**Kick-off: folding coaxial octocopter for inspection**

Our inspection crews examine roofs, masts and bridges from small vans. They need a folding octocopter, with its eight rotors in coaxial pairs, that one person can carry, open and fly with a stabilised camera. We plan 120 a year.

**Flight**
- Payload 1 kg, held at 3 g.
- Take-off mass at most 5.4 kg with payload.
- Static thrust at least twice the loaded weight.
- Hover for 1.15 hours without payload.

**Size**
- Open: within 1.2 x 1.2 m in plan and 600 mm high.
- Packed: frame within 530 x 300 x 200 mm over arms and motors. Propeller blades don't count. Whatever comes off in the field may travel beside it.
- Opening and closing the arms needs no tools. Changing the payload may need one small key.

**Camera**
- Given: thermal and daylight camera, case 82 x 62 x 50 mm, 300 g, 24 V, 10 W, with M3 threads in both end faces.
- Pan 150 degrees each way, roll 30 each way, tilt from 90 down to 30 up, at 120 degrees/s.
- It comes off with no cable to unplug, so that other payloads can take its place.
- Other payloads need power, PWM, serial, servo bus, I2C and Ethernet. No lead may fit a wrong port.

**Navigation**
- Given: satellite receiver with compass, 68 mm across, 17 mm high. It must sit at least 150 mm from the main power wiring.

**Battery**
- Changed by hand. It must also be able to travel in the aircraft with the power cut.

**Environment**
- Outdoors, -10 to 40 degrees C, IP43.
- Touchdown at 1 m/s on slippery ground without permanent bending.

Processes and suppliers are open. Please come back with a layout, the load cases and an honest list of what falls short.

The designer's answer:

Axes: x to port, y aft, z up, with the skids on z = 0.

## What the brief loads

- Payload at 3 g: 30 N at the nose. Battery at 3 g: about 65 N.
- Full thrust: 130 N (estimate), so 32.5 N an arm.
- Touchdown with the camera gimbal: 5.80 kg at 1 m/s is 2.9 J. If each leg gives 10 mm, the peak is 2 x 1.45 / 0.010 = 290 N a leg, or 300 N with the full payload.

## Decisions

**1. Rotors as large as the spacing allows.** The axes stand 576 mm apart across and 525 fore and aft. Propellers of 487 mm leave tip gaps of 89 and 38 mm. Ideal hover power falls with diameter, so 400 mm propellers would need 22% more.

**2. Front arms fold aft, rear arms fold forward.** If the rear arms also folded aft, their motors would end 376 mm behind the middle and the packed frame would be 622 mm long. Folded toward each other, the arms lie side by side in 467 mm. The price is room: each motor mount meets the neighbouring arm about 0.1 mm before the full fold.

**3. The body is a shallow box.** One 2.4 mm plate, 124 mm wide, would droop 3.7 mm at the camera under 30 N (30 x 155³ / (3 x 71,000 x 143)). Two 1.2 mm plates of 7075, 21 mm apart, weigh the same and, joined by webs, have over 100 times the bending stiffness. The side webs are 1 mm phenolic laminate, bonded to the lower plate, spacers and leg blocks. With two cross webs they also wall in the electronics.

**4. Arms are slotted 20 x 20 x 1.5 tube in 6061.** Stiffness decides. With the slotted section's 3,210 mm⁴ over the full 220 mm, the tip stiffness is 62 N/mm. With the whole 0.34 kg of arm, motors and propellers taken at the tip, and the root held rigidly, the arm rings near 68 Hz. Loaded hover turns the rotors at about 52 Hz.

**5. Fitted screws lock the arms.** A wing screw at the pivot and another 68 or 80 mm behind it have 5 mm ground shanks in reamed holes. Lift pushes one plate and pulls the other with 32.5 x 220 / 22.2 = 322 N. Even on one hole that is 322 / (5 x 1.2) = 54 MPa. Clamping alone would leave this to friction at finger tightness.

**6. Direct-drive motors.** Each gives 0.3 N m continuously and 0.55 peak.
- Hover at 6.00 kg takes about 730 W: 91 W / 324 rad/s = 0.28 N m at most.
- Full thrust takes about 730 x (482 / 324)³ = 2,400 W, or 108 A: 300 W / 482 rad/s = 0.62 N m at most, so it is for seconds only. It stays within the peak only if at least 12% of that power is lost before the shaft; to be tested.

Each motor has two 4 x 9 x 4 ball bearings.

**7. Blades fold on posts.** A wave washer presses each root, so the friction doesn't depend on how hard a screw is tightened.

**8. Legs plug in.** A sprung button holds each leg, which leans out 25 degrees. On slippery ground the sleeve's hollow part, 13.9 over 11 mm, sees 290 x 102 / 160 = 185 MPa. If one skid end takes a leg's whole load, the lever grows to 169 mm: with the full payload that is 300 x 169 / 160 = 317 MPa, or 333 with the twist. 6061 yields at 240, so sleeves and struts are of 7075, which yields at about 500. Folding legs would add a hinge at this most loaded place.

**9. The battery slides in under the belly.** It holds 24 pouch cells of 22.2 Wh, 533 Wh in all. Placed aft of the middle, it offsets most of the camera's weight. Dovetail runners carry it and a pull pin locks it. A second hole, 9 mm further aft, parts the connector for transport; the contacts overlap by only 5 mm.

**10. The receiver stands on a folding mast.** On the canopy it would be within about 50 mm of the power board. The mast lifts it some 200 mm above the main leads and folds forward over the nose.

**11. The gimbal turns about its centre of mass.** Each motor gives 0.12 N m. With 0.67 kg moving, 1.5 mm of imbalance at 3 g needs 0.67 x 29.4 x 0.0015 = 0.03 N m. Slots in the pan arm trim that much. Dowels stop each axis 3 degrees past its range. Four silicone balls of 2.5 N/mm isolate it: 1 kg sinks 1 mm at rest and 3 mm at 3 g, and safety pins catch it after 6.

**12. A twist lock carries the payload's contacts.** Twenty spring pins press on a disc on the gimbal, so no lead is unplugged. Two unequal lugs allow one position, and a set screw secures it.

## How 120 a year shapes the pieces

- **Flat plates, webs, pads:** laser-cut, with no tooling.
- **Gimbal arms:** 3 mm 5052 sheet, bent round a 4 mm inside radius.
- **Mounts, brackets, blocks, sockets:** milled, mostly from one side and then faced off the block.
- **Posts, bushes, mast hinge and nut:** turned from bar.
- **Arms, struts, skids, mast rod:** sawn from tube, then slotted or drilled where needed.
- **Canopy:** ASA, vacuum-formed over one tool. Its recesses have 18 degrees of draft.
- **Blades:** 1,920 a year in two hands, which justifies moulds; glass-filled nylon.
- **Cage, tees, holders:** sintered PA12, which needs no draft.
- **Battery rail and lid:** milled acetal, which slides dry.
- **Skid caps:** moulded EPDM.

**Bought:** motors, speed controllers, flight controller, radio, receiver, cells, balancer, connectors, gimbal drives, camera, dampers, wing screws, anchor nuts.

## Wires that must survive folding

- Three phase wires per motor share a sleeve. They leave through the side web, loop round the pivot and run inside the arm to a connector tied in its last slot.
- Two 8 AWG leads rise from the battery socket to the power board. A 125 A fuse sits in the pack.
- The receiver's lead parts under the mast deck, so mast and canopy lift off.
- Payload ports face down under the belly. Each is to have a pin count of its own: power two, servo bus three, I2C four, Ethernet five, serial six and PWM eight. Their sockets aren't in the model yet; the breakout board is drawn bare. The payload's SMA socket, for the satellite signal, is the same as the two for the antennas, so there a lead does fit a wrong port. It must become another type of connector.

## Assembly and service

1. Ream the plates and arm bushes together in a trial assembly, then rivet the anchor nuts to the lower plate. Add spacers, rail, battery socket, standoffs, strobes and breakout board.
2. Fit leg blocks and legs, then bond in the webs.
3. Fit speed controllers, seals, power board and upper plate.
4. Build each arm with its motors, slide it between the plates and fit the pivot screw.
5. Add flight controller, radio, platform, canopy and arm pins, then the complete mast.
6. Fit the gimbal mount, twist in the gimbal, and add balanced propellers.
7. Weld, wire and test the cell stack on the bench, then close the pack and slide it in.

Legs, battery, mast and gimbal each come off separately; the canopy comes off after the mast and the arm pins.

## Against the brief

The model that follows doesn't have the lower mass asked for below. That, the open gaps and the payload's sockets named below, and the sums still missing for the legs, must be settled before release.

| Target | Verdict |
|---|---|
| 120 a year | Met by the chosen processes; not costed |
| 1 kg at 3 g | Isolators met, 3 of 6 mm; whole frame to be tested |
| Take-off mass 5.4 kg | Missed. The budget is 5.2 kg, but the pieces add up to an estimated 5.80 kg with a 0.8 kg gimbal, and 6.00 kg with the full payload. The bare aircraft must lose 0.6 kg, to 4.4 kg. Carbon-fibre plates and arms would save under half of that, at a higher price; the rest has to be found piece by piece |
| Thrust twice the weight | 130 / 58.9 = 2.2 on paper; to be tested |
| 1.15 h hover, bare | Missed on paper. 460 W at 4.4 kg would empty the pack in 1.16 h; at the estimated 5.00 kg it is 557 W and 57 minutes. The lower mass asked for above would reach the target by 1%, on an empty pack and an estimated power, which must be measured. Any reserve for landing takes a still lighter aircraft or cells with more energy for their weight; how large it must be is a question for the buyer |
| Open size | Met: 1,063 x 1,012 mm, 507 high |
| Packed size | Met: 467 x 266 x 175 mm with legs, battery and gimbal off; where the blades lie is to be tested |
| Arms without tools, payload with one key | Met |
| Given camera | Met: held by M3 screws at both ends |
| Camera travel and speed | Travel met by the stops; 120 degrees/s to be tested |
| Payload off without unplugging | Met |
| Ports can't be confused | Missed at the three equal SMA sockets, until the payload's is changed. Elsewhere each port is to have its own pin count, but those sockets are still to be drawn, then tested with real leads |
| Receiver 150 mm from power wiring | Met: about 200 mm |
| Battery by hand, power cut in transport | Met |
| IP43 | Missed as drawn: the 4 means that no 1 mm wire gets in, but the canopy leaves 2 mm round the accessory platform, the slot for a lead in the platform's top is 16 x 12 mm, and the drains of platform and battery cage are 3 mm wide. The slot needs a plug that also closes round a lead; the others need a mesh or openings under 1 mm that still drain. Rain is to be tested. The edges at nose and tail, where the arm roots swing, stay open outside the sealed bay |
| -10 to 40 degrees C | To be tested |
| 1 m/s touchdown | 185 MPa against about 500 in the sleeve, or 191 with the full payload, if the legs give 10 mm; to be tested. If one skid end takes a leg's whole load, the sleeve sees 333 MPa with the full payload, and a skid with a 0.8 mm wall would see 300 x 126 / 74 = 511 MPa, past its yield. The skids therefore have a 1.5 mm wall: 300 x 126 / 116 = 326 MPa. With the 7075 in sleeves and struts, that costs 0.04 kg. The tees, the sockets and the stiffer skids' peak load have to be worked out |

Two weak spots remain. Aluminium costs mass and therefore endurance. A hard climb takes the rotors to 77 Hz, through the arms' own frequency, so the propellers must be balanced.

design.py (build123d, millimetres) builds the pieces and their assembly, and ends with product, the parts list, where each made piece names the folder of its shop programs. Its other words: bodies: what moves as one, the first standing still; joins: how the copies of a body hold; joints: a tree, each at 0 in the pose drawn; springs: their two ends; cables: drawn only; order: each copy with the way it comes from, and how far; show: about six seconds of the product at work; yearly: how many are made in a year; spec: the ratings, loads, sizes and flows of such a product; drives: what moves each axis; tools: tool points with their payload; balances: it walks, flies, swims or balances; tolerances: datums, sizes and fits that matter, by piece. Part 1 of 4:

FILE: design.py
"""Folding coaxial octocopter for inspection, with its battery and camera gimbal. x to port, y aft, z up."""
import math

from build123d import *


MOTOR_X, MOTOR_Y = 288, 262.5
REACH = 220  # pivot to rotor
FRONT_SWEEP, REAR_SWEEP = 25, 36
FRONT_ROOT, REAR_ROOT = 68, 80  # pivot to lock pin
FRONT_FOLD, REAR_FOLD = 115, 126
TOP, FRAME_T, PLATE = 284, 1.2, 1.5
ARM, ARM_WALL, SHIM = 20, 1.5, 0.5
GAP = ARM + 2 * SHIM
DECK = TOP - FRAME_T - GAP
BELLY = DECK - FRAME_T
ARM_Z = DECK + GAP / 2
BODY_X, TAIL_Y, CORNER_R = 62, 142, 10
FRONT_WAIST_Y, REAR_WAIST_Y = -130, 83
EAR_X, EAR_HALF = 77, 23
M3, M3_CORE, M3_CLEAR, M3_SINK = 3, 2.5, 3.4, 6.8
M4, M4_CLEAR = 4, 4.3
PIN_SEAT, PIN_PLAY, PIN_L = 5, 0.03, 23.5  # each wing screw has a ground shoulder, which fits reamed holes in both plates and the arm's bush
POST_D, POST_THREAD, POST_X = 6, 8, 52.5
POST_FLATS, POST_FLAT_L = 5, 6  # for a spanner
WEB_T, WEB_LAP, WEB_CLEAR = 1, 2, 21.5  # the webs run past the arm stops, and start so far from the leg's middle
WEB_X = POST_X + (POST_FLATS + WEB_T) / 2
WEB_TABS, WEB_TAB = ((-98, -38), (40,)), 12
WEB_PORTS, WEB_PORT = (-114, 55), (18, 13)  # ways for the phase wires
# two cross webs, inboard of the arms' roots, close the bay of the electrics and stiffen the body's box; foam seals close the ways of the cables
BULKHEADS_Y, CROSS_TAB_X, CROSS_NOTCH, SEAL_T, SEAL_LAP, SEAL_SLIT = (-127, 71), 44, 2, 2, 2, 0.5
BLOCK_WALL, BLOCK_L, BLOCK_CORNER = 2, 58, 3.2  # a block between the plates takes each leg's load
ANCHOR_PITCH, ANCHOR_T, RIVET_D, RIVET_HEAD = 13, 0.8, 2, 3.6
LEAD_HOLE_Y, LEAD_HOLE, STROBE_LEAD_Y, GROMMET_D = -118, (54, 13), -158, 6
BELLY_LEADS = {"Gimbal": (-21, 3), "Gauge": (-15, 2), "Plus": (-8, 6.3), "Breakout": (0, 3.5), "Minus": (8, 6.3), "Video": (15.5, 3), "Payload": (21, 1.8)}  # place and diameter
SMA_D, SMA_SPOTS = 6.35, [(-45, -46), (45, -46), (36, -113)]  # SMA bulkhead sockets, 1/4-36

# ---- Arms and motor mounts
ARM_TAIL, ARM_TIP = 8, REACH - 23
SLOTS, SLOT_L, SLOT_W = (35, 80, 125), 34, 11
TAIL_NOTCH = (6, 9, 2)  # width, height and depth, in each side of the root
TIP_SCREWS = (-39, -28)  # from the rotor
# bushes and inserts pass both walls of the tube from below and are bonded; a bush stops under the upper wall, an insert with its flange in the lower one
BUSH_HOLES, BUSH_L, BUSH_LEAD = (9, 8), GAP - 0.2, 0.5
TIP_HOLES, TIP_FLANGE, TIP_INSERT_L, TIP_LEAD, BOND = (6, 5), 0.8, ARM - 0.1, 0.3, 0.05
ARM_WASHER = (9.2, 16, SHIM)
SLEEVE_X, SLEEVE_STEP, CHEEK_X, CHEEK_T, CHEEK_PLAY, CHEEK_RELIEF = -45, -24, -7, 1.5, 0.2, 0.3
SEAT_D, SEAT_LOW, SEAT_TOP, SEAT_BORE = 36, 10.5, 13.5, 14
PHASE_SLOT, PHASE_X, PHASE_BORE = (6, 12.4, 2), -20, (7.8, 3)  # the motor's plug passes this slot in its seat; a split bush then closes round the three leads
WIRE_D, WIRE_PITCH, BUNDLE_D = 2.3, 2.4, 5.4  # 18 AWG silicone wire, and three of them in a sleeve
# each half of an MR30 connector. The two are mated outside the arm, on the slack of their leads, and then tied in a corner of its last slot
MOTOR_PLUG, MOTOR_PLUG_X, TIE = (10, 5.2, 11.4), SLOTS[-1] - REACH, (2.5, 1)
PILLAR_D, PILLAR_AT = 4, (13, 8)

# ---- Motors and propellers
MOTOR_D, MOTOR_H, MOTOR_PCD, SHAFT_D = 46, 24, 25, 4
STATOR_D, STATOR_Z, STATOR_H, TEETH, SPOKES = 40, 9, 8, 18, 5
MOTOR_BEARING, MOTOR_BEARING_Z = (4, 9, 4), (2, 14.5)  # 684ZZ
PROP_D, PROP_PITCH, PROP_SCREWS = 487, 165, 12
HINGE_R, HINGE_D, HUB_W, HUB_T, BLADE_FOLD = 22, 6, 14, 3, 93
HUB_BOSS = (2 * HINGE_R - HUB_W - 0.4, 8)  # its ends stop the folded blades
ROOT_T, ROOT_L, ROOT_FLAT, BLADE_EDGE = 4, 12, -6.4, 0.8
BLADE_SHIM, WAVE_GAP = 0.25, 0.5  # the cap seats on its posts, and a wave washer, 0.8 high when free, presses each root with 24 N
HUB_GAP = ROOT_T + 2 * BLADE_SHIM + WAVE_GAP
HUB_Z = SEAT_TOP + MOTOR_H
BLADE_Z = HUB_Z + HUB_T + BLADE_SHIM + ROOT_T / 2
BLADE_L = PROP_D / 2 - HINGE_R
# along the blade from its hinge: leading edge, trailing edge, share of the full pitch, thickness at the edges and at the crown
BLADE_NECK = [(ROOT_L, 7, -7, 0, ROOT_T, ROOT_T), (24, 8, -9, 0.4, 2.4, 3.9), (36, 10, -16, 0.8, 1.2, 3.7), (48, 11, -27, 1, BLADE_EDGE, 3.5)]
BLADE_SPAN = [BLADE_NECK[-1], (90, 10, -23, 1, BLADE_EDGE, 3.1), (130, 9, -20, 1, BLADE_EDGE, 2.6), (170, 8, -17, 1, BLADE_EDGE, 2), (212, 7, -14, 1, BLADE_EDGE, 1.4)]
BLADE_TIP = [BLADE_SPAN[-1], (BLADE_L, 6, -8, 1, BLADE_EDGE, 1.1)]
ROTOR_ANGLES = [-54, 53, 48, -35, 34, 101, -33, 74]  # upper, then lower, arm by arm

# ---- Canopy, platform, strobes and mast
CANOPY_WALL, CANOPY_SKIN, CANOPY_FLOOR, SCOOP_DRAFT = 1.2, 0.8, 5, 18  # the skin is that share of the wall in the recesses
# height, half width, nose, tail, corner radius
CANOPY = [(0, 62.5, -180, 142, 30), (6, 61.5, -177, 140, 30), (12, 59.5, -169, 135, 30), (19, 56, -154, 122, 30), (26, 50.5, -133, 102, 30),
          (32, 43.5, -108, 79, 30), (36, 36.5, -84, 56, 28), (38.5, 28, -60, 34, 24), (39.5, 20, -42, 19, 18)]
PIN_HOLE, SCOOP_R, DIMPLE_R, CANOPY_RIM = 11, 11, 4.5, 0.5
NOSE_SCREW_Y, TAIL_SCREWS_Y = -170, (106, 134)
PLATFORM_W, PLATFORM_H, PLATFORM_Y, PLATFORM_EARS, PLATFORM_SLOT = 44, 32, 120, 40, (16, 12)
NOTCH = (PLATFORM_W + 4, PLATFORM_W + 12, PLATFORM_Y + 4)  # width, length and middle
GUTTER, GUTTER_WALL = (56, 47, 3), 1.2  # a tray round the platform's foot takes the rain from the notch and leads it aft
STROBE_D, STROBE_T, DOME_H, STROBE_SET, STROBE_Z = 21, 3, 7, 10, (-5, 12)
MAST_Y, MAST_DECK_D, MAST_POST_L, MAST_PCD, DECK_TAB = -11, 68, 42, 50, (5, 7)
GASKET, GASKET_SQUEEZE = (58, 66, 2), 0.6  # the mast's deck closes on a raised ring of the canopy, over a foam gasket
CROWN_Z, CROWN_H = MAST_POST_L - GASKET[2] + GASKET_SQUEEZE, 6
RIM_SEAL, RIM_SQUEEZE = 3, 0.85  # foam tape on the upper plate, whose outer corner the sloping inside of the canopy's rim presses
MAST_Z = TOP + MAST_POST_L + PLATE
MAST_FLANGE_D, MAST_FLANGE_T, MAST_SCREW_PCD = 28, 5, 21
STUD_D, STUD_H, MAST_PIN_D, MAST_PIN_HOLE, MAST_PIN_Z = 12, 19, 2, 1.98, 13
ROD_D, ROD_BORE, ROD_L = 7, 5, 119
KNUCKLE_D, KNUCKLE_L, KNUCKLE_SPIGOT, KNUCKLE_THREAD = 6, 24, 12, 20  # M6, for the lock nut
NUT_D, NUT_H, NUT_SKIRT, NUT_LIFT = 15, 15, 4, 7
PUCK_D, PUCK_H, PUCK_SEAT_D, PUCK_SEAT_H, PUCK_SOCKET = 68, 17, 40, 18, 12
# the puck's lead lies in an open slot of its seat, and its plug passes the deck, where a split grommet closes round it; it parts under the deck
MAST_LEAD, MAST_SLOT, PUCK_LEAD, PUCK_LEAD_D, PUCK_PLUG = (-20, 0), (13, 6.5), -7, 3, (9, 10, 4)
PUCK_CROWN_D = 30

# ---- Legs
LEG_X, LEG_Y, LEG_LEAN = 61, 5, 25
FLANGE_W, FLANGE_L, FLANGE_T, FLANGE_HOLES = 31, 44, 4, (18, 34)
SOCKET_AF, SOCKET_FLOOR, SOCKET_END, SOCKET_BORE, SOCKET_LEAD = 21, 7, 32, 14, 0.8
SOCKET_FOOT = FLANGE_W / 2 * math.sin(math.radians(LEG_LEAN)) + FLANGE_T * math.cos(math.radians(LEG_LEAN))  # along the leg, to the wedge that the hexagon stands on
SLEEVE_D, COLLAR_D, COLLAR_AT, STRUT_AT, SPIGOT_L, SLEEVE_BORE, SLEEVE_PLUG = 13.9, 18, 48, 58, 18, 11, 34
KEY_X, KEY_AT, KEY_SLOT = 2, 10, (3.2, 5)  # a cross pin, off the middle, lies in a slot of the sleeve's end: it takes the twist, and lets the leg in one way only
BUTTON_AT, BUTTON_D, BUTTON_SEAT, BUTTON_TIP, BUTTON_STROKE, BUTTON_DOME = 19, 6, 5, 11, 4.2, 1.2
BUTTON_FLANGE, BUTTON_CUP, DISH_D = (6.6, 1), (4.4, 3.5), 14
SPRING_BORE, SPRING_SCREW, SPRING_THREAD = 6.8, (8, 5), 9
SPRING_SEAT = BUTTON_SEAT - BUTTON_FLANGE[1] - BUTTON_STROKE  # the button's stroke ends on the set screw
SPRING_D, SPRING_WIRE, SPRING_L, SPRING_FREE = 4.2, 0.35, BUTTON_SEAT + BUTTON_CUP[1] - SPRING_SEAT, 12.5
STRUT_D, STRUT_L, TUBE_WALL = 16, 210, 1
SKID_D, SKID_WALL, SKID_L, CAP_D, CAP_GRIP = 12, 1.5, 302, 20, 18
LEG_L = (BELLY - CAP_D / 2) / math.cos(math.radians(LEG_LEAN))
TEE_H, TEE_L, TEE_WALL, TEE_SLIT, TEE_EAR, TEE_BOSS, TEE_SCREWS = 34, 46, 2.5, 1, 4, 9.5, (12.5, 29)
PEG_D, PEG_Z = 3, 14  # spring pins through the tee clock the strut and centre the skid
STRUT_END = LEG_L - STRUT_AT - STRUT_L
ANTENNA_AT, ANTENNA_X, ANTENNA_Z = 72, 9, (-62, -98, -236)

RAIL_W, RAIL_Y, RAIL_T = 76, (-34, 94), 7
RUNNER_X, RUNNER_W, RUNNER_H, RUNNER_Y, DOVETAIL, RUNNER_PLAY = 21, 8, 4, (-25, 92), 60, 0.15
GROOVE_H = RUNNER_H + 0.2
BOARD_HOLES, RAIL_BOLTS, RAIL_RECESS = (66, 56), [(10, 26), (33, 77), (10, 87)], 2
LID_T, LID_Z = 3, BELLY - RAIL_T - 0.1
LID_RECESS, LID_RECESS_X, LID_TAIL, LID_BAR = (7, 1.5), (-40, 0, 40), 116, 8
PACK_W, PACK_Y, PACK_H, PACK_WALL, PACK_FLOOR, PANEL_T = 94, (-38, 111), 108, 2.6, 2, 0.8
PACK_MID, END_WINDOW, END_WINDOW_Z, DRAIN_D = sum(PACK_Y) / 2, (72, 64), 43, 3
PACK_Z = LID_Z - LID_T - PACK_H
CELL, CELL_Y, CELL_LAYERS, PAD_T = (43, 125, 7.5), 44.5, 12, 2  # a cell with its tape
CELL_Z = PACK_Z + PACK_FLOOR + PAD_T
STACK_H, CELL_X = CELL_LAYERS * CELL[2], CELL[0] / 2 + 0.1
CELL_PAD, CELL_PADS_Y = (80, 20, 20), (CELL_Y - 45, CELL_Y + 45)  # squeezed by 30%, in the 14 that the stack has for swelling
# Each tab is folded into a loop, which gives 7 up or down, then passes the carrier and a slot of a copper link, and is welded there by laser. A link joins two pairs of cells; two bars
# end the two strings. The carrier is taped to the middle layer and rises with it, so that a stack that swells by 8% moves no tab by more than 4
TAB, TAB_PITCH, TAB_SLOT, LINK_T = (8, 0.3), 21, (8.4, 0.8), 0.5
TAB_FREE, TAB_LOOP, TAB_PROUD, TAB_BEND = 6, 3, 0.5, 0.35
LINK_W, LINK_GAP, LINK_SLOT = 16, 2.5, (TAB_SLOT[0], 0.5)
# the forward stop: the carrier's feet stand on the pouches between the tabs, and its ribs, through the cover, on four posts of the cage
CARRIER_T, CARRIER_FOOT_T, CARRIER_RIB_H, STOP_PLAY = 1.5, 1.5, 1.3, 0.1
CARRIER_RIBS = [(CELL_X, 11, CELL_X, 4), (CELL[0] - 3.2, 6.4, CELL[0] - 1.2, 2.4)]  # middle and width of a foot, and of its rib
LINK_Z = TAB_FREE + CARRIER_T  # these from the pouches' faces
COVER_Z = LINK_Z + CARRIER_RIB_H
STACK_STOP_Y, STACK_POST_H, CORNER_POST_W, TAP_NOTCH = CELL_Y - CELL[1] / 2 - COVER_Z - PANEL_T - STOP_PLAY, 84, 5.4, (13, 6, 3)
# the balancer stands on two bosses of the carrier, clear of the cover over the links
BALANCER, BALANCER_SCREWS, BALANCER_BOSS, BALANCER_Z, BALANCER_SCREW_L = (36, 46, 3), [(0, -14), (0, 14)], (5.8, 2.3), COVER_Z + PANEL_T + 1.9, 9.5
TAP_D, BAR_WINDOW = 3, (12, 6)
LID_SCREWS = [(x, y) for y in (PACK_Y[0] + 4.5, LID_TAIL - LID_BAR / 2) for x in (-40, -14, 14, 40)]
INSERT_D, INSERT_L = 4, 4
FLIGHT_Y, TRANSPORT_Y, PULL_PIN_D, PULL_STROKE, PLUNGER_D, PLUNGER_INSERT, PLUNGER_BOSS = 118, 127, 4, 7, 6, 7, 3
PLUG_Z, PLUG_SCREWS, PLUG_FLANGE = 234, 70, (79, 16)
POWER_PIN, POWER_PINS_X, SIGNAL_PIN, SIGNAL_PINS_X = 6, (-12, -4, 4, 12), 1.2, (-19.5, 19.5)
SHOULDER, SOCKET_FLOAT = (4, 4), 0.6  # the socket floats on two shoulder screws, and the plug's chamfer finds it
SOCKET_Y, BRACKET_W, BRACKET_H, BRACKET_T, BRACKET_SCREWS = -62, 80, 35, 6, 56

# ---- Electronics
BOARD_T, BOARD_POST_L, POWER_BOARD, POWER_BOARD_Y, BREAKOUT_BOARD = 1.6, 11, (76, 82), -8, (22, 88)
BOARD_TOP = DECK + BOARD_POST_L + BOARD_T
MID_SPACER_Y, PORT_ROW = -60, 7.1
PAD_PITCH, PAD_HOLE, BATTERY_PADS = 5.4, 1.75, [(-8, -43), (8, -43)]  # plus, minus
ESC_PAD_ROWS = {-1: ((20, 31.5), -44), 1: ((8, 21), 28)}
MAIN_D, LUG_T, LUG_BARREL = 6.3, 1, (6.8, 8, 18)  # 8 AWG leads end in M4 ring lugs, and leave level
OUTLETS = {"Flight controller": (-30.8, -1.3), "Radio": (-30.8, 5.6), "Gimbal": (-30, 12.6), "Backup": (30.8, -2), "Front strobe": (26.9, 5), "Rear strobe": (34, 5), "Payload": (27, 12)}
PH_PITCH, PH_HOLE = 2, 0.75  # the gimbal's outlet carries pack voltage, and is the only JST PH socket
ESC, ESC_X, ESC_Y = (30, 16, 6), 17, (-101, -83, 43, 61)
CONTROLLER, CONTROLLER_Y, RADIO, RADIO_Y = (44, 60, 25), -68, (46, 36, 14), 40

# ---- Gimbal
STANDOFF_L, STANDOFFS = 36, [(-38, -122), (38, -122), (-38, -75), (38, -75)]
GIMBAL_Z = BELLY - STANDOFF_L - PLATE
# each axis passes through the centre of mass of all that it turns, and slots in the pan arm trim what is left
PAN_Y, TILT_Y, ROLL_Z, PAN_TRIM = -150, -166, 120, 1.5
FORK_X, CAMERA_SHIFT = 3, (3, -4)  # the fork from the roll axis; the camera, aft and up, from the tilt axis
DAMPER_D, DAMPER_H, DAMPER_SPANS, DAMPER_PITCH, DAMPER_RIM = 14, 12, (92, 108), 54, 7  # across, in front and behind; fore and aft
# a pin through each damper catches the gimbal if the rubber tears; 1 kg sinks by 1 at rest, and by 3 at 3 g
DAMPER_NECK, DAMPER_LIP, DAMPER_BORE, DAMPER_SLACK, SAFETY_PIN_D = 8, (11, 1.5), 5, 6, 2
RING_D, RING_H, RING_LIP, RING_BORE, RING_ROOM, RING_PCD, TWIST = 52, 7, 2.5, 30, 38, 45, 45
LUGS, LUG_R, LUG_PLAY, PLUG_FLOOR = {0: 12, 180: 6}, 17.5, 1.5, 1.5  # bearing and width: the lugs enter one way only
DRIVE_D, DRIVE_H, DRIVE_SPLIT, DRIVE_PCD, DRIVE_BORE = 40, 18, 8, 20, 8
# the twist lock carries the gimbal's power, commands and video: the junction's spring pins, 1.5 long when free, press on a disc on the plug
JUNCTION, CONTACT_DISC, CONTACT_CIRCLES, CONTACT_PEGS, PEG, LINER_BORE = (36, 6), (26, 1), ((14, 8), (21, 12)), [(0, 11), (-11, 0)], (2, 2), 6
LOCK_Z = RING_H - 2.4
DAMPER_Z = GIMBAL_Z - DAMPER_H
RING_Z = DAMPER_Z - PLATE - RING_H
PLUG_BASE = RING_Z - 0.5
PAN_Z = PLUG_BASE - PLATE - DRIVE_H
YOKE_T, YOKE_BEND, YOKE_W, YOKE_X, YOKE_DEPTH = 3, 4, 28, 62, 52
ROLL_Y = TILT_Y + YOKE_DEPTH + YOKE_T
CAMERA, CAMERA_SCREWS, CAMERA_PLATE_T = (82, 62, 50), 48, 3
TILT_BEARING, TRUNNION_T, TRUNNION_D, TRUNNION_PCD = (8, 16, 5), 2, 32, 24  # 688ZZ
HOUSING_BORE, HOUSING_SEAT, TRUNNION_SEAT = 14, (16.5, 6), 8.005  # the inner ring sits on a k5 seat
BEARING_CORD, BEARING_GROOVE = 1.5, (18.4, 2)  # the outer ring floats in an O-ring 16 x 1.5, which takes up the errors of the bent fork
HOUSING_GROOVE = (27, 37, 10)  # lightening
YOKE_WINDOW, YOKE_WINDOW_X = (26, 13), 40  # lightening, behind the camera
COVER_H, COVER_EAR, COVER_SCREWS = 9, 3, [(-9, 23), (9, 23)]
LOCK_TIP, LOCK_NOTCH = RING_D / 2 - 10, 3.4
PAN_RANGE, ROLL_RANGE, TILT_RANGE = 150, 30, (-90, 30)
# a dowel stops each axis 3 degrees past its range, before the leads wind up
STOP_D, STOP_HOLE, STOP_R, STOP_REACH, STOP_OVER = 3, 2.98, 24, 27, 3
STOP_LENGTHS, TILT_STOP_R, TILT_GROOVE = (22, 24, 8), 13, 4
STOP_HALF = math.degrees(math.asin(STOP_D / 2 / STOP_R))
SENSOR, SENSOR_X, SENSOR_SLOT = (14, 14, 4), -26, 3  # the gimbal's inertial sensor, under the camera


def polar(radius, angle):
    return radius * math.cos(math.radians(angle)), radius * math.sin(math.radians(angle))


def circle_of(diameter, count=4, start=0):
    return [polar(diameter / 2, start + 360 * k / count) for k in range(count)]


def corners(width, length, x=0, y=0):
    return [(x + i * width / 2, y + j * length / 2) for j in (-1, 1) for i in (-1, 1)]


def xy(place):
    return place.position.X, place.position.Y


UP, DOWN = (Align.CENTER, Align.CENTER, Align.MIN), (Align.CENTER, Align.CENTER, Align.MAX)
FLIP = Rot(180, 0, 0)
SIDES = (-1, 1)  # starboard, port
ARM_NAMES = ["front starboard", "front port", "rear starboard", "rear port"]
QUARTERS = [(-1, -1), (1, -1), (-1, 1), (1, 1)]
HEADINGS = [180 + FRONT_SWEEP, -FRONT_SWEEP, 180 - REAR_SWEEP, REAR_SWEEP]
ROOTS = [FRONT_ROOT, FRONT_ROOT, REAR_ROOT, REAR_ROOT]
PODS = [Pos(i * MOTOR_X, j * MOTOR_Y, ARM_Z) * Rot(0, 0, heading) for (i, j), heading in zip(QUARTERS, HEADINGS)]
ARMS = [pod * Pos(-REACH, 0, 0) for pod in PODS]
PIVOTS = [xy(arm) for arm in ARMS]
PINS = [xy(arm * Pos(-root, 0, 0)) for arm, root in zip(ARMS, ROOTS)]


def arm_stop(k):
    """A frame spacer on the line of the side web stops each arm where its pin's holes line up"""
    i, j = QUARTERS[k]
    x, y = xy(ARMS[k] * Pos(0, -i * j * (ARM + POST_D) / 2, 0))
    return i * POST_X, y + (i * POST_X - x) * math.tan(math.radians(HEADINGS[k]))


ARM_STOPS = [arm_stop(k) for k in range(4)]
WEB_SPANS = [(ARM_STOPS[0][1] - WEB_LAP, LEG_Y - WEB_CLEAR), (LEG_Y + WEB_CLEAR, ARM_STOPS[2][1] + WEB_LAP)]
MID_SPACERS = [(x, MID_SPACER_Y) for x, _ in ARM_STOPS[:2]]
LEG_SCREWS = [spot for side in SIDES for spot in corners(*FLANGE_HOLES, side * LEG_X, LEG_Y)]
NOSE_SPACER, TAIL_SPACERS = (0, NOSE_SCREW_Y), [(0, y) for y in TAIL_SCREWS_Y]
SPACERS = [*ARM_STOPS, *MID_SPACERS, NOSE_SPACER, *TAIL_SPACERS]
CANOPY_SCREWS = [NOSE_SPACER, *ARM_STOPS[2:]]
BREAKOUT_SCREWS = [ARM_STOPS[1], MID_SPACERS[1]]
BREAKOUT_AT = (ARM_STOPS[1][0], (ARM_STOPS[1][1] + MID_SPACER_Y) / 2)
BREAKOUT_HOLES = [(0, y - BREAKOUT_AT[1]) for _, y in BREAKOUT_SCREWS]
RIVETS = [(x, y + side * ANCHOR_PITCH / 2) for x, y in PIVOTS + PINS for side in SIDES]
BOARD_POSTS = corners(*BOARD_HOLES)
ESC_PADS = [(side * x, ESC_PAD_ROWS[end][1]) for side, end in QUARTERS for x in ESC_PAD_ROWS[end][0]]  # the middle of each pair of pads on the power board
TABS = [(side * CELL_X + way * TAB_PITCH / 2, (layer + 0.5) * CELL[2] - STACK_H / 2) for layer in range(CELL_LAYERS) for side in SIDES for way in SIDES]
LINKS = [(side * (CELL_X + way * TAB_PITCH / 2), row * CELL[2]) for side in SIDES for way, rows in ((1, (-4, 0, 4)), (-1, (-2, 2))) for row in rows]
BARS = [(0, end * (STACK_H / 2 - CELL[2])) for end in SIDES]  # plus, minus
TAPS = [(x, z + 1.2) if abs(x) > CELL_X else (x + math.copysign(6, x), z + math.copysign(11.5, z)) for x, z in LINKS]  # where each link's lead is soldered, beside the balancer and between the tabs
RAIL_SCREWS = BOARD_POSTS + [(side * x, y) for x, y in RAIL_BOLTS for side in SIDES]
BRACKET_SPOTS = [(side * BRACKET_SCREWS / 2, SOCKET_Y - BRACKET_T / 2) for side in SIDES]
MAST_POSTS = [(x, MAST_Y + y) for x, y in circle_of(MAST_PCD, 4, 45)]
DAMPER_SPOTS = [(side * span / 2, end * DAMPER_PITCH / 2) for end, span in zip(SIDES, DAMPER_SPANS) for side in SIDES]
DAMPERS = [(x, PAN_Y + y) for x, y in DAMPER_SPOTS]
DRIVE_HOLES = circle_of(DRIVE_PCD, 4, 45)


# ---------------------------------------------------------------- Body
def body_outline():
    """The outline that both plates share: flared at the arm pivots, with an ear over each leg."""
    (front_x, front_y), (rear_x, rear_y) = PIVOTS[1], PIVOTS[3]
    half = [(front_x + 26, front_y - CORNER_R), (BODY_X, FRONT_WAIST_Y), (BODY_X, LEG_Y - EAR_HALF - 4), (EAR_X, LEG_Y - EAR_HALF), (EAR_X, LEG_Y + EAR_HALF),
            (BODY_X, LEG_Y + EAR_HALF + 4), (BODY_X, REAR_WAIST_Y), (rear_x + 29, rear_y + 14), (BODY_X, TAIL_Y)]
    radii = [CORNER_R, 20, 3, 6, 6, 3, 20, CORNER_R, 60]
    with BuildSketch() as outline:
        Polygon(*half, *[(-x, y) for x, y in reversed(half)], align=None)
        for (x, y), radius in zip(half, radii):
            fillet([v for v in outline.vertices() if math.hypot(abs(v.X) - x, v.Y - y) < 0.01], radius)
        with Locations(*PIVOTS, *PINS):
            Circle(PIN_SEAT / 2, mode=Mode.SUBTRACT)
        with Locations(*SPACERS, *LEG_SCREWS):
            Circle(M3_CLEAR / 2, mode=Mode.SUBTRACT)
        with Locations(*[(side * WEB_X, y) for side in SIDES for tabs in WEB_TABS for y in tabs]):
            Rectangle(WEB_T + 0.3, WEB_TAB + 0.2, mode=Mode.SUBTRACT)
        with Locations(*[(side * CROSS_TAB_X, y) for side in SIDES for y in BULKHEADS_Y]):
            Rectangle(WEB_TAB + 0.2, WEB_T + 0.3, mode=Mode.SUBTRACT)
    return outline.sketch


def make_lower_plate():
    outline = body_outline()
    with BuildPart() as plate:
        with BuildSketch():
            add(outline)
            with Locations(*RAIL_SCREWS, *BRACKET_SPOTS, *STANDOFFS):
                Circle(M3_CLEAR / 2, mode=Mode.SUBTRACT)
            with Locations((0, FLIGHT_Y), (0, TRANSPORT_Y)):
                Circle(PULL_PIN_D / 2 + 0.15, mode=Mode.SUBTRACT)
            with Locations(*SMA_SPOTS):
                Circle(SMA_D / 2 + 0.1, mode=Mode.SUBTRACT)
            with Locations((0, LEAD_HOLE_Y)):
                SlotOverall(*LEAD_HOLE, mode=Mode.SUBTRACT)
            with Locations((0, STROBE_LEAD_Y)):
                Circle(GROMMET_D / 2, mode=Mode.SUBTRACT)
        extrude(amount=FRAME_T)
        with Locations(*[(x, y, FRAME_T) for x, y in RIVETS]):
            CounterSinkHole(RIVET_D / 2 + 0.05, RIVET_HEAD / 2 + 0.05, counter_sink_angle=90)
    return plate.part


# lightening windows and cable ways under the canopy, as middle and size; they leave a strap from leg to leg at each row of leg screws
WINDOWS = [(0, LEG_Y, 24, 22), (34, LEG_Y, 24, 22), (35, -32, 22, 26), (36, -86, 22, 66), (0, -113, 38, 22), (0, CONTROLLER_Y, 28, 40), (38, 47, 22, 36), (0, RADIO_Y, 30, 22)]


def make_upper_plate():
    outline = body_outline()
    with BuildPart() as plate:
        with BuildSketch():
            add(outline)
            with Locations(*MAST_POSTS):
                Circle(M3_CLEAR / 2, mode=Mode.SUBTRACT)
            for x, y, *size in WINDOWS:
                with Locations(*{(-x, y), (x, y)}):
                    RectangleRounded(*size, 6, mode=Mode.SUBTRACT)
        extrude(amount=FRAME_T)
    return plate.part


def side_web(end):
    """Lies in its own XY plane: x runs aft, y is up. It is bonded to the lower plate, the leg block and the spacers' flats, and so closes the body's box."""
    start, stop = WEB_SPANS[end]
    with BuildPart() as web:
        with BuildSketch():
            with Locations(((start + stop) / 2, 0)):
                Rectangle(stop - start, GAP)
            with Locations(*[(y, 0) for y in WEB_TABS[end]]):
                Rectangle(WEB_TAB, GAP + 2 * FRAME_T)
            with Locations((WEB_PORTS[end], 0)):
                SlotOverall(*WEB_PORT, mode=Mode.SUBTRACT)
        extrude(amount=WEB_T)
    return web.part


def make_front_web():
    return side_web(0)


def make_rear_web():
    return side_web(1)


def make_cross_web():
    """Lies in its own XY plane, y up. A strobe's lead is laid in its notch before the upper plate goes on"""
    with BuildPart() as web:
        with BuildSketch():
            Rectangle(2 * WEB_X - WEB_T - 0.2, GAP)
            with GridLocations(2 * CROSS_TAB_X, 0, 2, 1):
                Rectangle(WEB_TAB, GAP + 2 * FRAME_T)
            with Locations((0, GAP / 2)):
                Rectangle(CROSS_NOTCH, 2 * CROSS_NOTCH, mode=Mode.SUBTRACT)
        extrude(amount=WEB_T)
    return web.part


def make_port_seal():
    """Slit, to go over the two sleeves of phase wires in a side web's port"""
    length, height = (size + 2 * SEAL_LAP for size in WEB_PORT)
    with BuildPart() as seal:
        with BuildSketch():
            RectangleRounded(length, height, 2)
            SlotCenterToCenter(BUNDLE_D, BUNDLE_D + 0.4, rotation=90, mode=Mode.SUBTRACT)
            Rectangle(SEAL_SLIT, height, align=(Align.CENTER, Align.MIN), mode=Mode.SUBTRACT)
        extrude(amount=SEAL_T)
    return seal.part


def make_belly_seal():
    """Fills the belly's grommet, with a slit hole for each lead"""
    with BuildPart() as seal:
        with BuildSketch():
            SlotOverall(*[size - 2 for size in LEAD_HOLE])
            for x, diameter in BELLY_LEADS.values():
                with Locations((x, 0)):
                    Circle(diameter / 2, mode=Mode.SUBTRACT)
                    Rectangle(SEAL_SLIT, LEAD_HOLE[1], align=(Align.CENTER, Align.MIN), mode=Mode.SUBTRACT)
        extrude(amount=SEAL_T)
    return seal.part


def make_leg_block():
    """Stands on z = 0, over the leg socket's four screws; +x is outboard."""
    bosses, face = corners(*FLANGE_HOLES), WEB_X - WEB_T / 2 - LEG_X
    with BuildPart() as block:
        with BuildSketch() as plan:
            with Locations(*bosses):
                Circle(POST_D / 2)
            with GridLocations(0, FLANGE_HOLES[1], 1, 2):
                Rectangle(FLANGE_HOLES[0], BLOCK_WALL)
            with Locations((face - BLOCK_WALL / 2, 0)):
                Rectangle(BLOCK_WALL, BLOCK_L)
            fillet([v for v in plan.vertices() if abs(v.Y) < BLOCK_L / 2 - 1], BLOCK_CORNER)
        extrude(amount=GAP)
        with Locations(*bosses):
            Hole(M3_CORE / 2)
        with Locations(*[(x, y, z) for x, y in bosses for z in (0, GAP - POST_THREAD)]):
            Cylinder(M3 / 2, POST_THREAD, align=UP, mode=Mode.SUBTRACT)
    return block.part


def post(length, bore=M3_CORE, thread=POST_THREAD, flats=POST_FLAT_L):
    """A round post on z = 0, drilled through, tapped M3 from both ends if it has a thread, with two flats of that length about its middle."""
    with BuildPart() as piece:
        Cylinder(POST_D / 2, length, align=UP)
        chamfer(piece.edges().filter_by(GeomType.CIRCLE), 0.3)
        Cylinder(bore / 2, length, align=UP, mode=Mode.SUBTRACT)
        if thread:
            with Locations((0, 0, 0), (0, 0, length - thread)):
                Cylinder(M3 / 2, thread, align=UP, mode=Mode.SUBTRACT)
        if flats:
            with Locations(*[(side * POST_FLATS, 0, length / 2) for side in SIDES]):
                Box(POST_FLATS, POST_D, flats, mode=Mode.SUBTRACT)
    return piece.part


def make_frame_spacer():
    return post(GAP, flats=GAP)


def make_gimbal_standoff():
    return post(STANDOFF_L)


def make_mast_post():
    return post(MAST_POST_L)


def make_board_post():
    return post(BOARD_POST_L, M3, 0)


def make_plain_spacer():
    return post(CANOPY_FLOOR, M3_CLEAR, 0, 0)


BUSH_STEP, TIP_STEP = ARM / 2 - ARM_WALL, TIP_FLANGE - ARM / 2


def bush_profile(holes, step, length, lead):
    """Radius and height of a stepped bush, from its small end down; z = 0 is the middle of the tube."""
    (large, small), end = [(hole - BOND) / 2 for hole in holes], length / 2
    return [(small - lead, end), (small, end - lead), (small, step), (large, step), (large, lead - end), (large - lead, -end)]


def stepped_bush(holes, step, length, lead, bore, thread=0):
    with BuildPart() as bush:
        with BuildSketch(Plane.XZ):
            Polygon((bore / 2, length / 2), *bush_profile(holes, step, length, lead), (bore / 2, -length / 2), align=None)
        revolve(axis=Axis.Z)
        if thread:
            with Locations(*[(0, 0, side * (length - thread) / 2) for side in SIDES]):
                Cylinder(M3 / 2, thread, mode=Mode.SUBTRACT)
    return bush.part


def make_tip_insert():
    return stepped_bush(TIP_HOLES, TIP_STEP, TIP_INSERT_L, TIP_LEAD, M3_CORE, POST_THREAD)


def make_arm_bush():
    """Its chamfered ends stand out of the tube, and lead the arm's tail in between the plates."""
    return stepped_bush(BUSH_HOLES, BUSH_STEP, BUSH_L, BUSH_LEAD, PIN_SEAT)


def canopy_rows(wall):
    """The canopy's contours, or those of its inside at a distance of one wall."""
    rows = []
    for k, (z, half, nose, tail, radius) in enumerate(CANOPY):
        before, after = CANOPY[max(k - 1, 0)], CANOPY[min(k + 1, len(CANOPY) - 1)]
        slopes = [math.atan2(after[0] - before[0], abs(after[i] - before[i])) for i in (1, 2, 3)]
        drop = math.cos(slopes[0]) if k else 0
        side, front, rear = (wall * (1 - drop * math.cos(slope)) / math.sin(slope) for slope in slopes)
        rows.append((z - wall * drop, half - side, nose + front, tail - rear, radius - side))
    return rows


def canopy_body(wall=0.0):
    """The solid canopy with its recesses; with a wall, the room inside it, which is also the forming tool."""
    floor, depth = CANOPY_FLOOR + CANOPY_WALL - wall, 36
    spread = depth * math.tan(math.radians(SCOOP_DRAFT))
    grow = wall * math.tan(math.radians(45 - SCOOP_DRAFT / 2))
    (front_x, front_y), (rear_x, rear_y) = PINS[1], PINS[3]
    front = [(front_x - 1, front_y - 60), (front_x + 3, front_y - 60), (front_x + 1, front_y), (front_x - 1, front_y)]
    rear = [(rear_x, rear_y), (rear_x + 8, rear_y - 6), (rear_x + 40, rear_y - 4), (rear_x + 40, rear_y + 14), (rear_x + 3, rear_y + 3)]
    with BuildPart() as body:
        for z, half, nose, tail, radius in canopy_rows(wall * CANOPY_SKIN):
            with BuildSketch(Plane.XY.offset(z)):
                with Locations((0, (nose + tail) / 2)):
                    RectangleRounded(2 * half, tail - nose, radius)
        loft()
        with Locations((0, MAST_Y, CROWN_Z - wall * CANOPY_SKIN)):
            Cone(GASKET[1] / 2 + CROWN_H / 2 - wall / 2, GASKET[1] / 2 - wall / 2, CROWN_H, align=DOWN)
        for spine in (front, rear, *[[(-x, y) for x, y in reversed(points)] for points in (front, rear)]):
            for z, radius in ((floor, SCOOP_R + grow), (floor + depth, SCOOP_R + grow + spread)):
                with BuildSketch(Plane.XY.offset(z)):
                    Polygon(*spine, align=None)
                    offset(amount=radius)
            loft(ruled=True, mode=Mode.SUBTRACT)
        for z, radius in ((floor, DIMPLE_R + grow), (floor + depth, DIMPLE_R + grow + spread)):
            with BuildSketch(Plane.XY.offset(z)):
                with Locations((0, NOSE_SCREW_Y - 10)):
                    SlotCenterToCenter(20, 2 * radius, rotation=90)
        loft(ruled=True, mode=Mode.SUBTRACT)
    return body.part


def make_canopy():
    outside, inside, (_, half, nose, tail, radius) = canopy_body(), canopy_body(CANOPY_WALL), CANOPY[0]
    with BuildPart() as canopy:
        add(outside)
        with BuildSketch():  # what trimming leaves of the flange
            with Locations((0, (nose + tail) / 2)):
                RectangleRounded(2 * (half + CANOPY_RIM), tail - nose + 2 * CANOPY_RIM, radius + CANOPY_RIM)
        extrude(amount=CANOPY_WALL + 0.1)
        add(inside, mode=Mode.SUBTRACT)
        with BuildSketch():
            with Locations(*PINS):
                Circle(PIN_HOLE / 2)
            with Locations(*CANOPY_SCREWS):
                Circle(M3_CLEAR / 2)
            with Locations((0, MAST_Y)):
                Circle(GASKET[0] / 2)
            with Locations((0, NOTCH[2])):
                RectangleRounded(*NOTCH[:2], 4)
        extrude(amount=50, mode=Mode.SUBTRACT)
    return canopy.part


def make_mast_gasket():
    return ring(*GASKET)


def make_accessory_platform():
    width, length, rim = GUTTER
    with BuildPart() as platform:
        with Locations((0, (length - width) / 2, 0)):
            Box(width, length, rim, align=UP)
            with Locations((0, GUTTER_WALL, GUTTER_WALL)):
                Box(width - 2 * GUTTER_WALL, length, rim, align=UP, mode=Mode.SUBTRACT)
        with BuildSketch():
            RectangleRounded(PLATFORM_W, PLATFORM_W, 3)
        extrude(amount=PLATFORM_H)
        with BuildSketch(Plane.XY.offset(PLATFORM_H)):
            with GridLocations(PLATFORM_EARS, PLATFORM_EARS, 2, 2):
                Circle(3.5)
        extrude(amount=-3)
        with BuildSketch(Plane.XY.offset(2)):
            RectangleRounded(PLATFORM_W - 3, PLATFORM_W - 3, 2)
        extrude(amount=PLATFORM_H - 4, mode=Mode.SUBTRACT)
        with Locations((0, -PLATFORM_W / 2, PLATFORM_H / 2 - 2)):
            Box(PLATFORM_W - 12, 6, PLATFORM_H - 14, mode=Mode.SUBTRACT)  # cable way into the canopy
        with Locations(*[(side * 14, PLATFORM_W / 2, 2) for side in SIDES]):
            Box(DRAIN_D, 6, 2, align=UP, mode=Mode.SUBTRACT)  # drains
        with Locations(*[(0, y - PLATFORM_Y, PLATFORM_H) for y in TAIL_SCREWS_Y]):
            CounterBoreHole(M3_CLEAR / 2, 3.6, 4)
        with BuildSketch(Plane.XY.offset(PLATFORM_H)):
            with Locations((0, (PLATFORM_SLOT[0] - PLATFORM_W) / 2 + 2)):
                SlotOverall(*PLATFORM_SLOT, rotation=90)  # for an accessory's lead
        extrude(amount=-3, mode=Mode.SUBTRACT)
        with Locations(*[(x, y, PLATFORM_H) for x, y in corners(PLATFORM_EARS, PLATFORM_EARS)]):
            Hole(1.1, 3)
    return platform.part


def strobe_holder(height):
    """A cup that looks along +y, on a tab under the belly; the origin is at the tab's screw."""
    with BuildPart() as holder:
        with BuildSketch():
            with Locations((0, STROBE_SET / 2 - 1)):
                RectangleRounded(12, STROBE_SET + 6, 3)
        extrude(amount=-2)
        with BuildSketch(Plane.XZ.offset(-STROBE_SET)):
            with Locations((0, height)):
                Circle(STROBE_D / 2 + 1.5)
            with Locations((0, height / 2 - 1)):
                Rectangle(12, abs(height) + 2)
        extrude(amount=-STROBE_T - 2)
        with BuildSketch(Plane.XZ.offset(-STROBE_SET - 2)):
            with Locations((0, height)):
                Circle(STROBE_D / 2 + 0.1)
        extrude(amount=-STROBE_T, mode=Mode.SUBTRACT)
        with Locations(Pos(0, STROBE_SET, height - 2) * Rot(90, 0, 0)):
            Cylinder(1.6, 6, mode=Mode.SUBTRACT)
        Hole(M3_CLEAR / 2, 3)
    return holder.part


def make_front_strobe_holder():
    return strobe_holder(STROBE_Z[0])


def make_rear_strobe_holder():
    return strobe_holder(STROBE_Z[1])


def make_socket_bracket():
    """Lies in its own XY plane, its top edge on y = 0."""
    drop = PLUG_Z - BELLY
    with BuildPart() as bracket:
        with BuildSketch():
            with Locations((0, -BRACKET_H / 2)):
                RectangleRounded(BRACKET_W, BRACKET_H, 2)
            with Locations((0, drop)):
                RectangleRounded(52, 13, 3.5, mode=Mode.SUBTRACT)
            with Locations((0, -9.5)):
                RectangleRounded(46, 13, 3.5, mode=Mode.SUBTRACT)
            with Locations((-PLUG_SCREWS / 2, drop), (PLUG_SCREWS / 2, drop)):
                Circle(M3 / 2, mode=Mode.SUBTRACT)
        extrude(amount=BRACKET_T)
        with Locations(*[Pos(x, 0, BRACKET_T / 2) * Rot(-90, 0, 0) for x, _ in BRACKET_SPOTS]):
            CounterBoreHole(M3_CORE / 2, M3 / 2, POST_THREAD, POST_THREAD + 2)
    return bracket.part


# ---------------------------------------------------------------- Arms and rotors
def arm_slots(root):
    """Middle and length of each slot, the same in all four faces."""
    return [(-root / 2, root - 30), *[(x, SLOT_L) for x in SLOTS]]


def arm(root):
    """A slotted square tube along x, its pivot at the origin."""
    with BuildPart() as tube:
        with BuildSketch(Plane.YZ.offset(-root - ARM_TAIL)):
            RectangleRounded(ARM, ARM, ARM_WALL + 0.5)
            RectangleRounded(ARM - 2 * ARM_WALL, ARM - 2 * ARM_WALL, 0.5, mode=Mode.SUBTRACT)
        extrude(amount=root + ARM_TAIL + ARM_TIP)
        for plane in (Plane.XY, Plane.XZ):
            with BuildSketch(plane):
                for x, length in arm_slots(root):
                    with Locations((x, 0)):
                        SlotOverall(length, SLOT_W)
            extrude(amount=ARM, both=True, mode=Mode.SUBTRACT)
        with BuildSketch(*[Plane.XZ.offset(side * ARM / 2) for side in SIDES]):
            with Locations((-root, ARM / 2)):
                SlotOverall(2 * TAIL_NOTCH[1], TAIL_NOTCH[0], rotation=90)
        extrude(amount=TAIL_NOTCH[2], both=True, mode=Mode.SUBTRACT)
        for spots, (large, small), depth in (((0, -root), BUSH_HOLES, ARM / 2), ([REACH + x for x in TIP_SCREWS], TIP_HOLES, TIP_FLANGE)):
            with Locations(*[Pos(x, 0, -ARM / 2) * FLIP for x in spots]):
                CounterBoreHole(small / 2, large / 2, depth)
    return tube.part

def make_front_arm():
    return arm(FRONT_ROOT)


def make_rear_arm():
    return arm(REAR_ROOT)


def make_motor_mount():
    """Half a clamp on the arm's tip, with a seat for one motor. The origin is on the rotor's axis, in the middle of the tube."""
    half, tube_end = ARM / 2 + CHEEK_T, ARM_TIP - REACH
    with BuildPart() as mount:
        with BuildSketch(Plane.XY.offset(SEAT_LOW)) as seat:
            Circle(SEAT_D / 2)
            with Locations((SLEEVE_X / 2, 0)):
                Rectangle(-SLEEVE_X, 2 * half)
            fillet([v for v in seat.vertices() if SLEEVE_X < v.X < 0], 6)
        extrude(amount=SEAT_TOP - SEAT_LOW)
        with Locations(((SLEEVE_X + tube_end) / 2, 0, ARM / 2)):
            Box(tube_end - SLEEVE_X, 2 * half, SEAT_LOW - ARM / 2, align=UP)
        with BuildSketch():
            with Locations(*[((SLEEVE_X + CHEEK_X) / 2, side * (half - (CHEEK_T - CHEEK_PLAY) / 2)) for side in SIDES]):
                Rectangle(CHEEK_X - SLEEVE_X, CHEEK_T - CHEEK_PLAY)
            with Locations(*[(PILLAR_AT[0], side * PILLAR_AT[1]) for side in SIDES]):
                Circle(PILLAR_D / 2)
        extrude(amount=SEAT_LOW)
        with Locations(((SLEEVE_X + CHEEK_X) / 2, 0, 0)):  # the cheeks never meet, so the screws clamp the tube
            Box(CHEEK_X - SLEEVE_X, SEAT_D, CHEEK_RELIEF, align=UP, mode=Mode.SUBTRACT)
        with Locations((SLEEVE_X, 0, half)):
            Box(2 * (SLEEVE_STEP - SLEEVE_X), SEAT_D, SEAT_TOP, align=UP, mode=Mode.SUBTRACT)
        Hole(SEAT_BORE / 2)
        with BuildSketch():
            with Locations((PHASE_X, 0)):
                RectangleRounded(*PHASE_SLOT)
        extrude(amount=SEAT_TOP, mode=Mode.SUBTRACT)
        with Locations(*[(x, 0) for x in TIP_SCREWS]):
            Hole(M3_CLEAR / 2)
        with Locations(*[Pos(x, y, SEAT_LOW) * FLIP for x, y in circle_of(MOTOR_PCD)]):
            CounterSinkHole(M3_CLEAR / 2, M3_SINK / 2, SEAT_TOP - SEAT_LOW, 90)
    return mount.part


def make_phase_bush():
    """Open at one end, to go over the leads."""
    width, length, radius = PHASE_SLOT
    with BuildPart() as bush:
        with BuildSketch():
            RectangleRounded(width - 0.2, length - 0.2, radius)
            SlotOverall(*PHASE_BORE, rotation=90, mode=Mode.SUBTRACT)
            Rectangle(WIRE_D - 0.3, length, align=(Align.CENTER, Align.MIN), mode=Mode.SUBTRACT)
        extrude(amount=SEAT_TOP - SEAT_LOW)
    return bush.part


def make_prop_bracket():
    with BuildPart() as bracket:
        with BuildSketch():
            SlotCenterToCenter(2 * HINGE_R, HUB_W)
        extrude(amount=HUB_T)
        with BuildSketch(Plane.XY.offset(HUB_T)):
            with Locations((-HINGE_R, 0), (HINGE_R, 0)):
                Circle(HINGE_D / 2)
            RectangleRounded(*HUB_BOSS, 1)
        extrude(amount=HUB_GAP)
        Hole((SHAFT_D + 0.03) / 2)
        with Locations((-PROP_SCREWS / 2, 0), (PROP_SCREWS / 2, 0)):
            Hole(M3_CLEAR / 2)
        with Locations((-HINGE_R, 0), (HINGE_R, 0)):
            Hole(M3 / 2)
    return bracket.part


def make_prop_cap():
    with BuildPart() as cap:
        with BuildSketch():
            SlotCenterToCenter(2 * HINGE_R, HUB_W - 2)
            with Locations(*[(side * x, 0) for side in SIDES for x in (PROP_SCREWS / 2, HINGE_R)], (0, 0)):
                Circle(M3_CLEAR / 2, mode=Mode.SUBTRACT)
        extrude(amount=PLATE)
    return cap.part


def chord_point(row, share, hand):
    """A point on a blade section's chord, from the leading edge (0) to the trailing edge (1)."""
    x, lead, trail, pitched = row[:4]
    y = lead + share * (trail - lead)
    return hand * y, y * pitched * PROP_PITCH / (2 * math.pi * (x + HINGE_R))


def blade(hand):
    """Along x from its hinge. Hand 1 lifts when it turns anticlockwise, seen from above."""
    crown = [(0, 0), (0.08, 0.55), (0.3, 1), (0.6, 0.75), (1, 0)]  # the aerofoil's back, over a flat face
    with BuildPart() as piece:
        with BuildSketch():
            Circle(HUB_W / 2)
            with Locations((ROOT_L / 2, 0)):
                Rectangle(ROOT_L, HUB_W)
            split(bisect_by=Plane.YZ.offset(ROOT_FLAT))  # the gate's scar lies on this flat, clear of the bracket
        extrude(amount=ROOT_T / 2, both=True)
        for rows in (BLADE_NECK, BLADE_SPAN, BLADE_TIP):
            for row in rows:
                edge, thick = row[4:]
                chord = [chord_point(row, share, hand) for share, _ in crown]
                back = [(y, z + edge / 2 + rise * (thick - edge)) for (y, z), (_, rise) in zip(chord, crown)]
                face = [(y, z - edge / 2) for y, z in (chord[-1], chord[0])]
                with BuildSketch(Plane.YZ.offset(row[0])):
                    with BuildLine():
                        Spline(*back)
                        Polyline(back[-1], *face, back[0])
                    make_face()
            loft()
        Hole(HINGE_D / 2 + 0.1)
    return piece.part


def make_ccw_blade():
    return blade(1)


def make_cw_blade():
    return blade(-1)


# ---------------------------------------------------------------- Mast
def make_mast_deck():
    with BuildPart() as deck:
        with BuildSketch():
            Circle(MAST_DECK_D / 2)
            with Locations((0, -MAST_DECK_D / 2)):
                RectangleRounded(DECK_TAB[0], 2 * DECK_TAB[1], 1.5)
            with Locations(*circle_of(MAST_PCD, 4, 45), *circle_of(MAST_SCREW_PCD, 2)):
                Circle(M3_CLEAR / 2, mode=Mode.SUBTRACT)
            with Locations(MAST_LEAD):
                SlotOverall(*MAST_SLOT, rotation=90, mode=Mode.SUBTRACT)
        extrude(amount=PLATE)
    return deck.part


def make_mast_base():
    """A stud whose slot opens toward the nose: its back stops the mast upright, its floor stops it folded."""
    with BuildPart() as base:
        Cylinder(MAST_FLANGE_D / 2, MAST_FLANGE_T, align=UP)
        Cylinder(STUD_D / 2, STUD_H, align=UP)
        chamfer(base.edges().filter_by(GeomType.CIRCLE).sort_by(Axis.Z)[-1], 0.7)
        with BuildSketch(Plane.XY.offset(MAST_PIN_Z - KNUCKLE_D / 2 - 0.05)):
            with Locations((0, -STUD_D / 2)):
                SlotCenterToCenter(STUD_D, KNUCKLE_D + 0.1, rotation=90)
        extrude(amount=STUD_H, mode=Mode.SUBTRACT)
        with Locations(*circle_of(MAST_SCREW_PCD, 2)):
            Hole(M3 / 2)
        with Locations(Pos(0, 0, MAST_PIN_Z) * Rot(0, 90, 0)):
            Hole(MAST_PIN_HOLE / 2)
    return base.part


def make_mast_knuckle():
    """Its origin is the hinge."""
    radius, spigot, tip = KNUCKLE_D / 2, ROD_BORE / 2 - 0.05, KNUCKLE_L + KNUCKLE_SPIGOT
    with BuildPart() as knuckle:
        with BuildSketch(Plane.XZ):
            with BuildLine():
                RadiusArc((0, -radius), (radius, 0), -radius)
                Polyline((radius, 0), (radius, KNUCKLE_L), (spigot, KNUCKLE_L), (spigot, tip - 0.3), (spigot - 0.3, tip), (0, tip), (0, -radius))
            make_face()
        revolve(axis=Axis.Z)
        with Locations(Rot(0, 90, 0)):
            Hole(MAST_PIN_D / 2 + 0.05)
    return knuckle.part


def make_mast_nut():
    """Knurled. It runs on the knuckle; screwed home, it bears on the stud's end, and its skirt holds the mast upright."""
    with BuildPart() as nut:
        with BuildSketch(Plane.XZ):
            Polygon((STUD_D / 2 + 0.05, 0), (NUT_D / 2, 0), (NUT_D / 2, NUT_H - 4), (NUT_D / 2 - 2.5, NUT_H), (KNUCKLE_D / 2, NUT_H), (KNUCKLE_D / 2, NUT_SKIRT),
                    (STUD_D / 2 + 0.05, NUT_SKIRT), align=None)
        revolve(axis=Axis.Z)
    return nut.part


def tube(diameter, length, wall=TUBE_WALL):
    with BuildPart() as piece:
        with BuildSketch():
            Circle(diameter / 2)
            Circle(diameter / 2 - wall, mode=Mode.SUBTRACT)
        extrude(amount=length)
    return piece.part


def make_mast_rod():
    return tube(ROD_D, ROD_L)


PUCK_SEAT = [(4.5, 0), (4.5, 6), (9, 13), (PUCK_SEAT_D / 2, 14.5), (PUCK_SEAT_D / 2, PUCK_SEAT_H)]


def make_puck_seat():
    with BuildPart() as seat:
        with BuildSketch(Plane.XZ):
            Polygon((0, 0), *PUCK_SEAT, (0, PUCK_SEAT_H), align=None)
        revolve(axis=Axis.Z)
        Cylinder(ROD_D / 2 + 0.05, PUCK_SOCKET, align=UP, mode=Mode.SUBTRACT)
        with BuildSketch():
            with Locations((PUCK_LEAD - PUCK_SEAT_D / 2, 0)):
                SlotCenterToCenter(PUCK_SEAT_D, PUCK_LEAD_D + 0.6)
        extrude(amount=PUCK_SEAT_H, mode=Mode.SUBTRACT)
    return seat.part


# ---------------------------------------------------------------- Legs
LEAN = Rot(0, -LEG_LEAN, 0)
SOCKET_HEEL = tuple((LEAN * Pos(-SOCKET_AF / math.sqrt(3), 0, -SOCKET_FOOT)).position)


def make_leg_socket():
    """Its flange lies under z = 0; the leg leaves down and toward +x, from a hexagon that stands square on a wedge."""
    with BuildPart() as socket:
        with BuildSketch():
            RectangleRounded(FLANGE_W, FLANGE_L, 5)
            with GridLocations(*FLANGE_HOLES, 2, 2):
                Circle(M3_CLEAR / 2, mode=Mode.SUBTRACT)
        extrude(amount=-FLANGE_T)
        with BuildSketch(Plane.XZ):
            Polygon((-FLANGE_W / 2, -FLANGE_T), SOCKET_HEEL[::2], (FLANGE_W / 2, -FLANGE_T), align=None)
        extrude(amount=SOCKET_AF / 2, both=True)
        with BuildSketch(Plane(LEAN).offset(-SOCKET_END)):
            RegularPolygon(SOCKET_AF / 2, 6, major_radius=False)
        extrude(amount=SOCKET_END - SOCKET_FOOT)
        with Locations(LEAN * Pos(0, 0, -SOCKET_END) * FLIP):
            CounterSinkHole(SOCKET_BORE / 2, SOCKET_BORE / 2 + SOCKET_LEAD, SOCKET_END - SOCKET_FLOOR, 90)
        with Locations(LEAN * Pos(KEY_X, 0, -KEY_AT) * Rot(-90, 0, 0)):
            Hole(PEG_D / 2)
        with Locations(LEAN * Pos(0, SOCKET_AF / 2, -BUTTON_AT) * Rot(-90, 0, 0)):
            CounterSinkHole(BUTTON_D / 2 + 0.15, DISH_D / 2, 5, 120)  # a dish for the thumb
    return socket.part


LEG_SLEEVE = [(SLEEVE_D / 2 - 0.8, -SOCKET_FLOOR), (SLEEVE_D / 2, -SOCKET_FLOOR - 0.8), (SLEEVE_D / 2, -COLLAR_AT), (COLLAR_D / 2, -COLLAR_AT), (COLLAR_D / 2, -STRUT_AT),
              (SLEEVE_D / 2, -STRUT_AT), (SLEEVE_D / 2, -STRUT_AT - SPIGOT_L + 0.5), (SLEEVE_D / 2 - 0.5, -STRUT_AT - SPIGOT_L)]


def make_leg_sleeve():
    """In the leg's own frame: z = 0 is where its axis meets the belly. The cross hole holds the button, its spring and an M8 set screw"""
    with BuildPart() as sleeve:
        with BuildSketch(Plane.XZ):
            Polygon((0, -SOCKET_FLOOR), *LEG_SLEEVE, (SLEEVE_BORE / 2, -STRUT_AT - SPIGOT_L), (SLEEVE_BORE / 2, -SLEEVE_PLUG), (0, -SLEEVE_PLUG), align=None)
        revolve(axis=Axis.Z)
        with Locations(Pos(0, -SLEEVE_D / 2, -BUTTON_AT) * Rot(90, 0, 0)):
            CounterBoreHole(BUTTON_D / 2 + 0.05, SPRING_BORE / 2, SLEEVE_D / 2 + BUTTON_SEAT)
        with Locations(Pos(0, -SLEEVE_D / 2, -BUTTON_AT) * Rot(-90, 0, 0)):
            Cylinder(SPRING_SCREW[0] / 2, SPRING_THREAD, align=UP, mode=Mode.SUBTRACT)
        with Locations((KEY_X, 0, -SOCKET_FLOOR)):
            Box(KEY_SLOT[0], SLEEVE_D, KEY_SLOT[1], align=DOWN, mode=Mode.SUBTRACT)
    return sleeve.part


BUTTON_NOSE = BUTTON_TIP - BUTTON_SEAT
DOME_R = (BUTTON_D ** 2 / 4 + BUTTON_DOME ** 2) / (2 * BUTTON_DOME)


def make_leg_button():
    """A domed cup round its spring; z = 0 is the face of its flange."""
    (flange, back), (cup, floor), rim = BUTTON_FLANGE, BUTTON_CUP, (BUTTON_D / 2, BUTTON_NOSE - BUTTON_DOME)
    with BuildPart() as button:
        with BuildSketch(Plane.XZ):
            with BuildLine():
                Polyline((0, BUTTON_NOSE), (0, floor), (cup / 2, floor), (cup / 2, -back), (flange / 2, -back), (flange / 2, 0), (BUTTON_D / 2, 0), rim)
                RadiusArc(rim, (0, BUTTON_NOSE), -DOME_R)
            make_face()
        revolve(axis=Axis.Z)
    return button.part


def make_button_spring():
    return tube(SPRING_D, SPRING_L, SPRING_WIRE)


def pegged_tube(diameter, length, wall, peg):
    blank = tube(diameter, length, wall)
    with BuildPart() as piece:
        add(blank)
        with Locations(Pos(0, 0, peg) * Rot(0, 90, 0)):
            Hole(PEG_D / 2)
    return piece.part


def make_strut():
    return pegged_tube(STRUT_D, STRUT_L, TUBE_WALL, PEG_Z - STRUT_END)


def make_skid():
    return pegged_tube(SKID_D, SKID_L, SKID_WALL, SKID_L / 2)
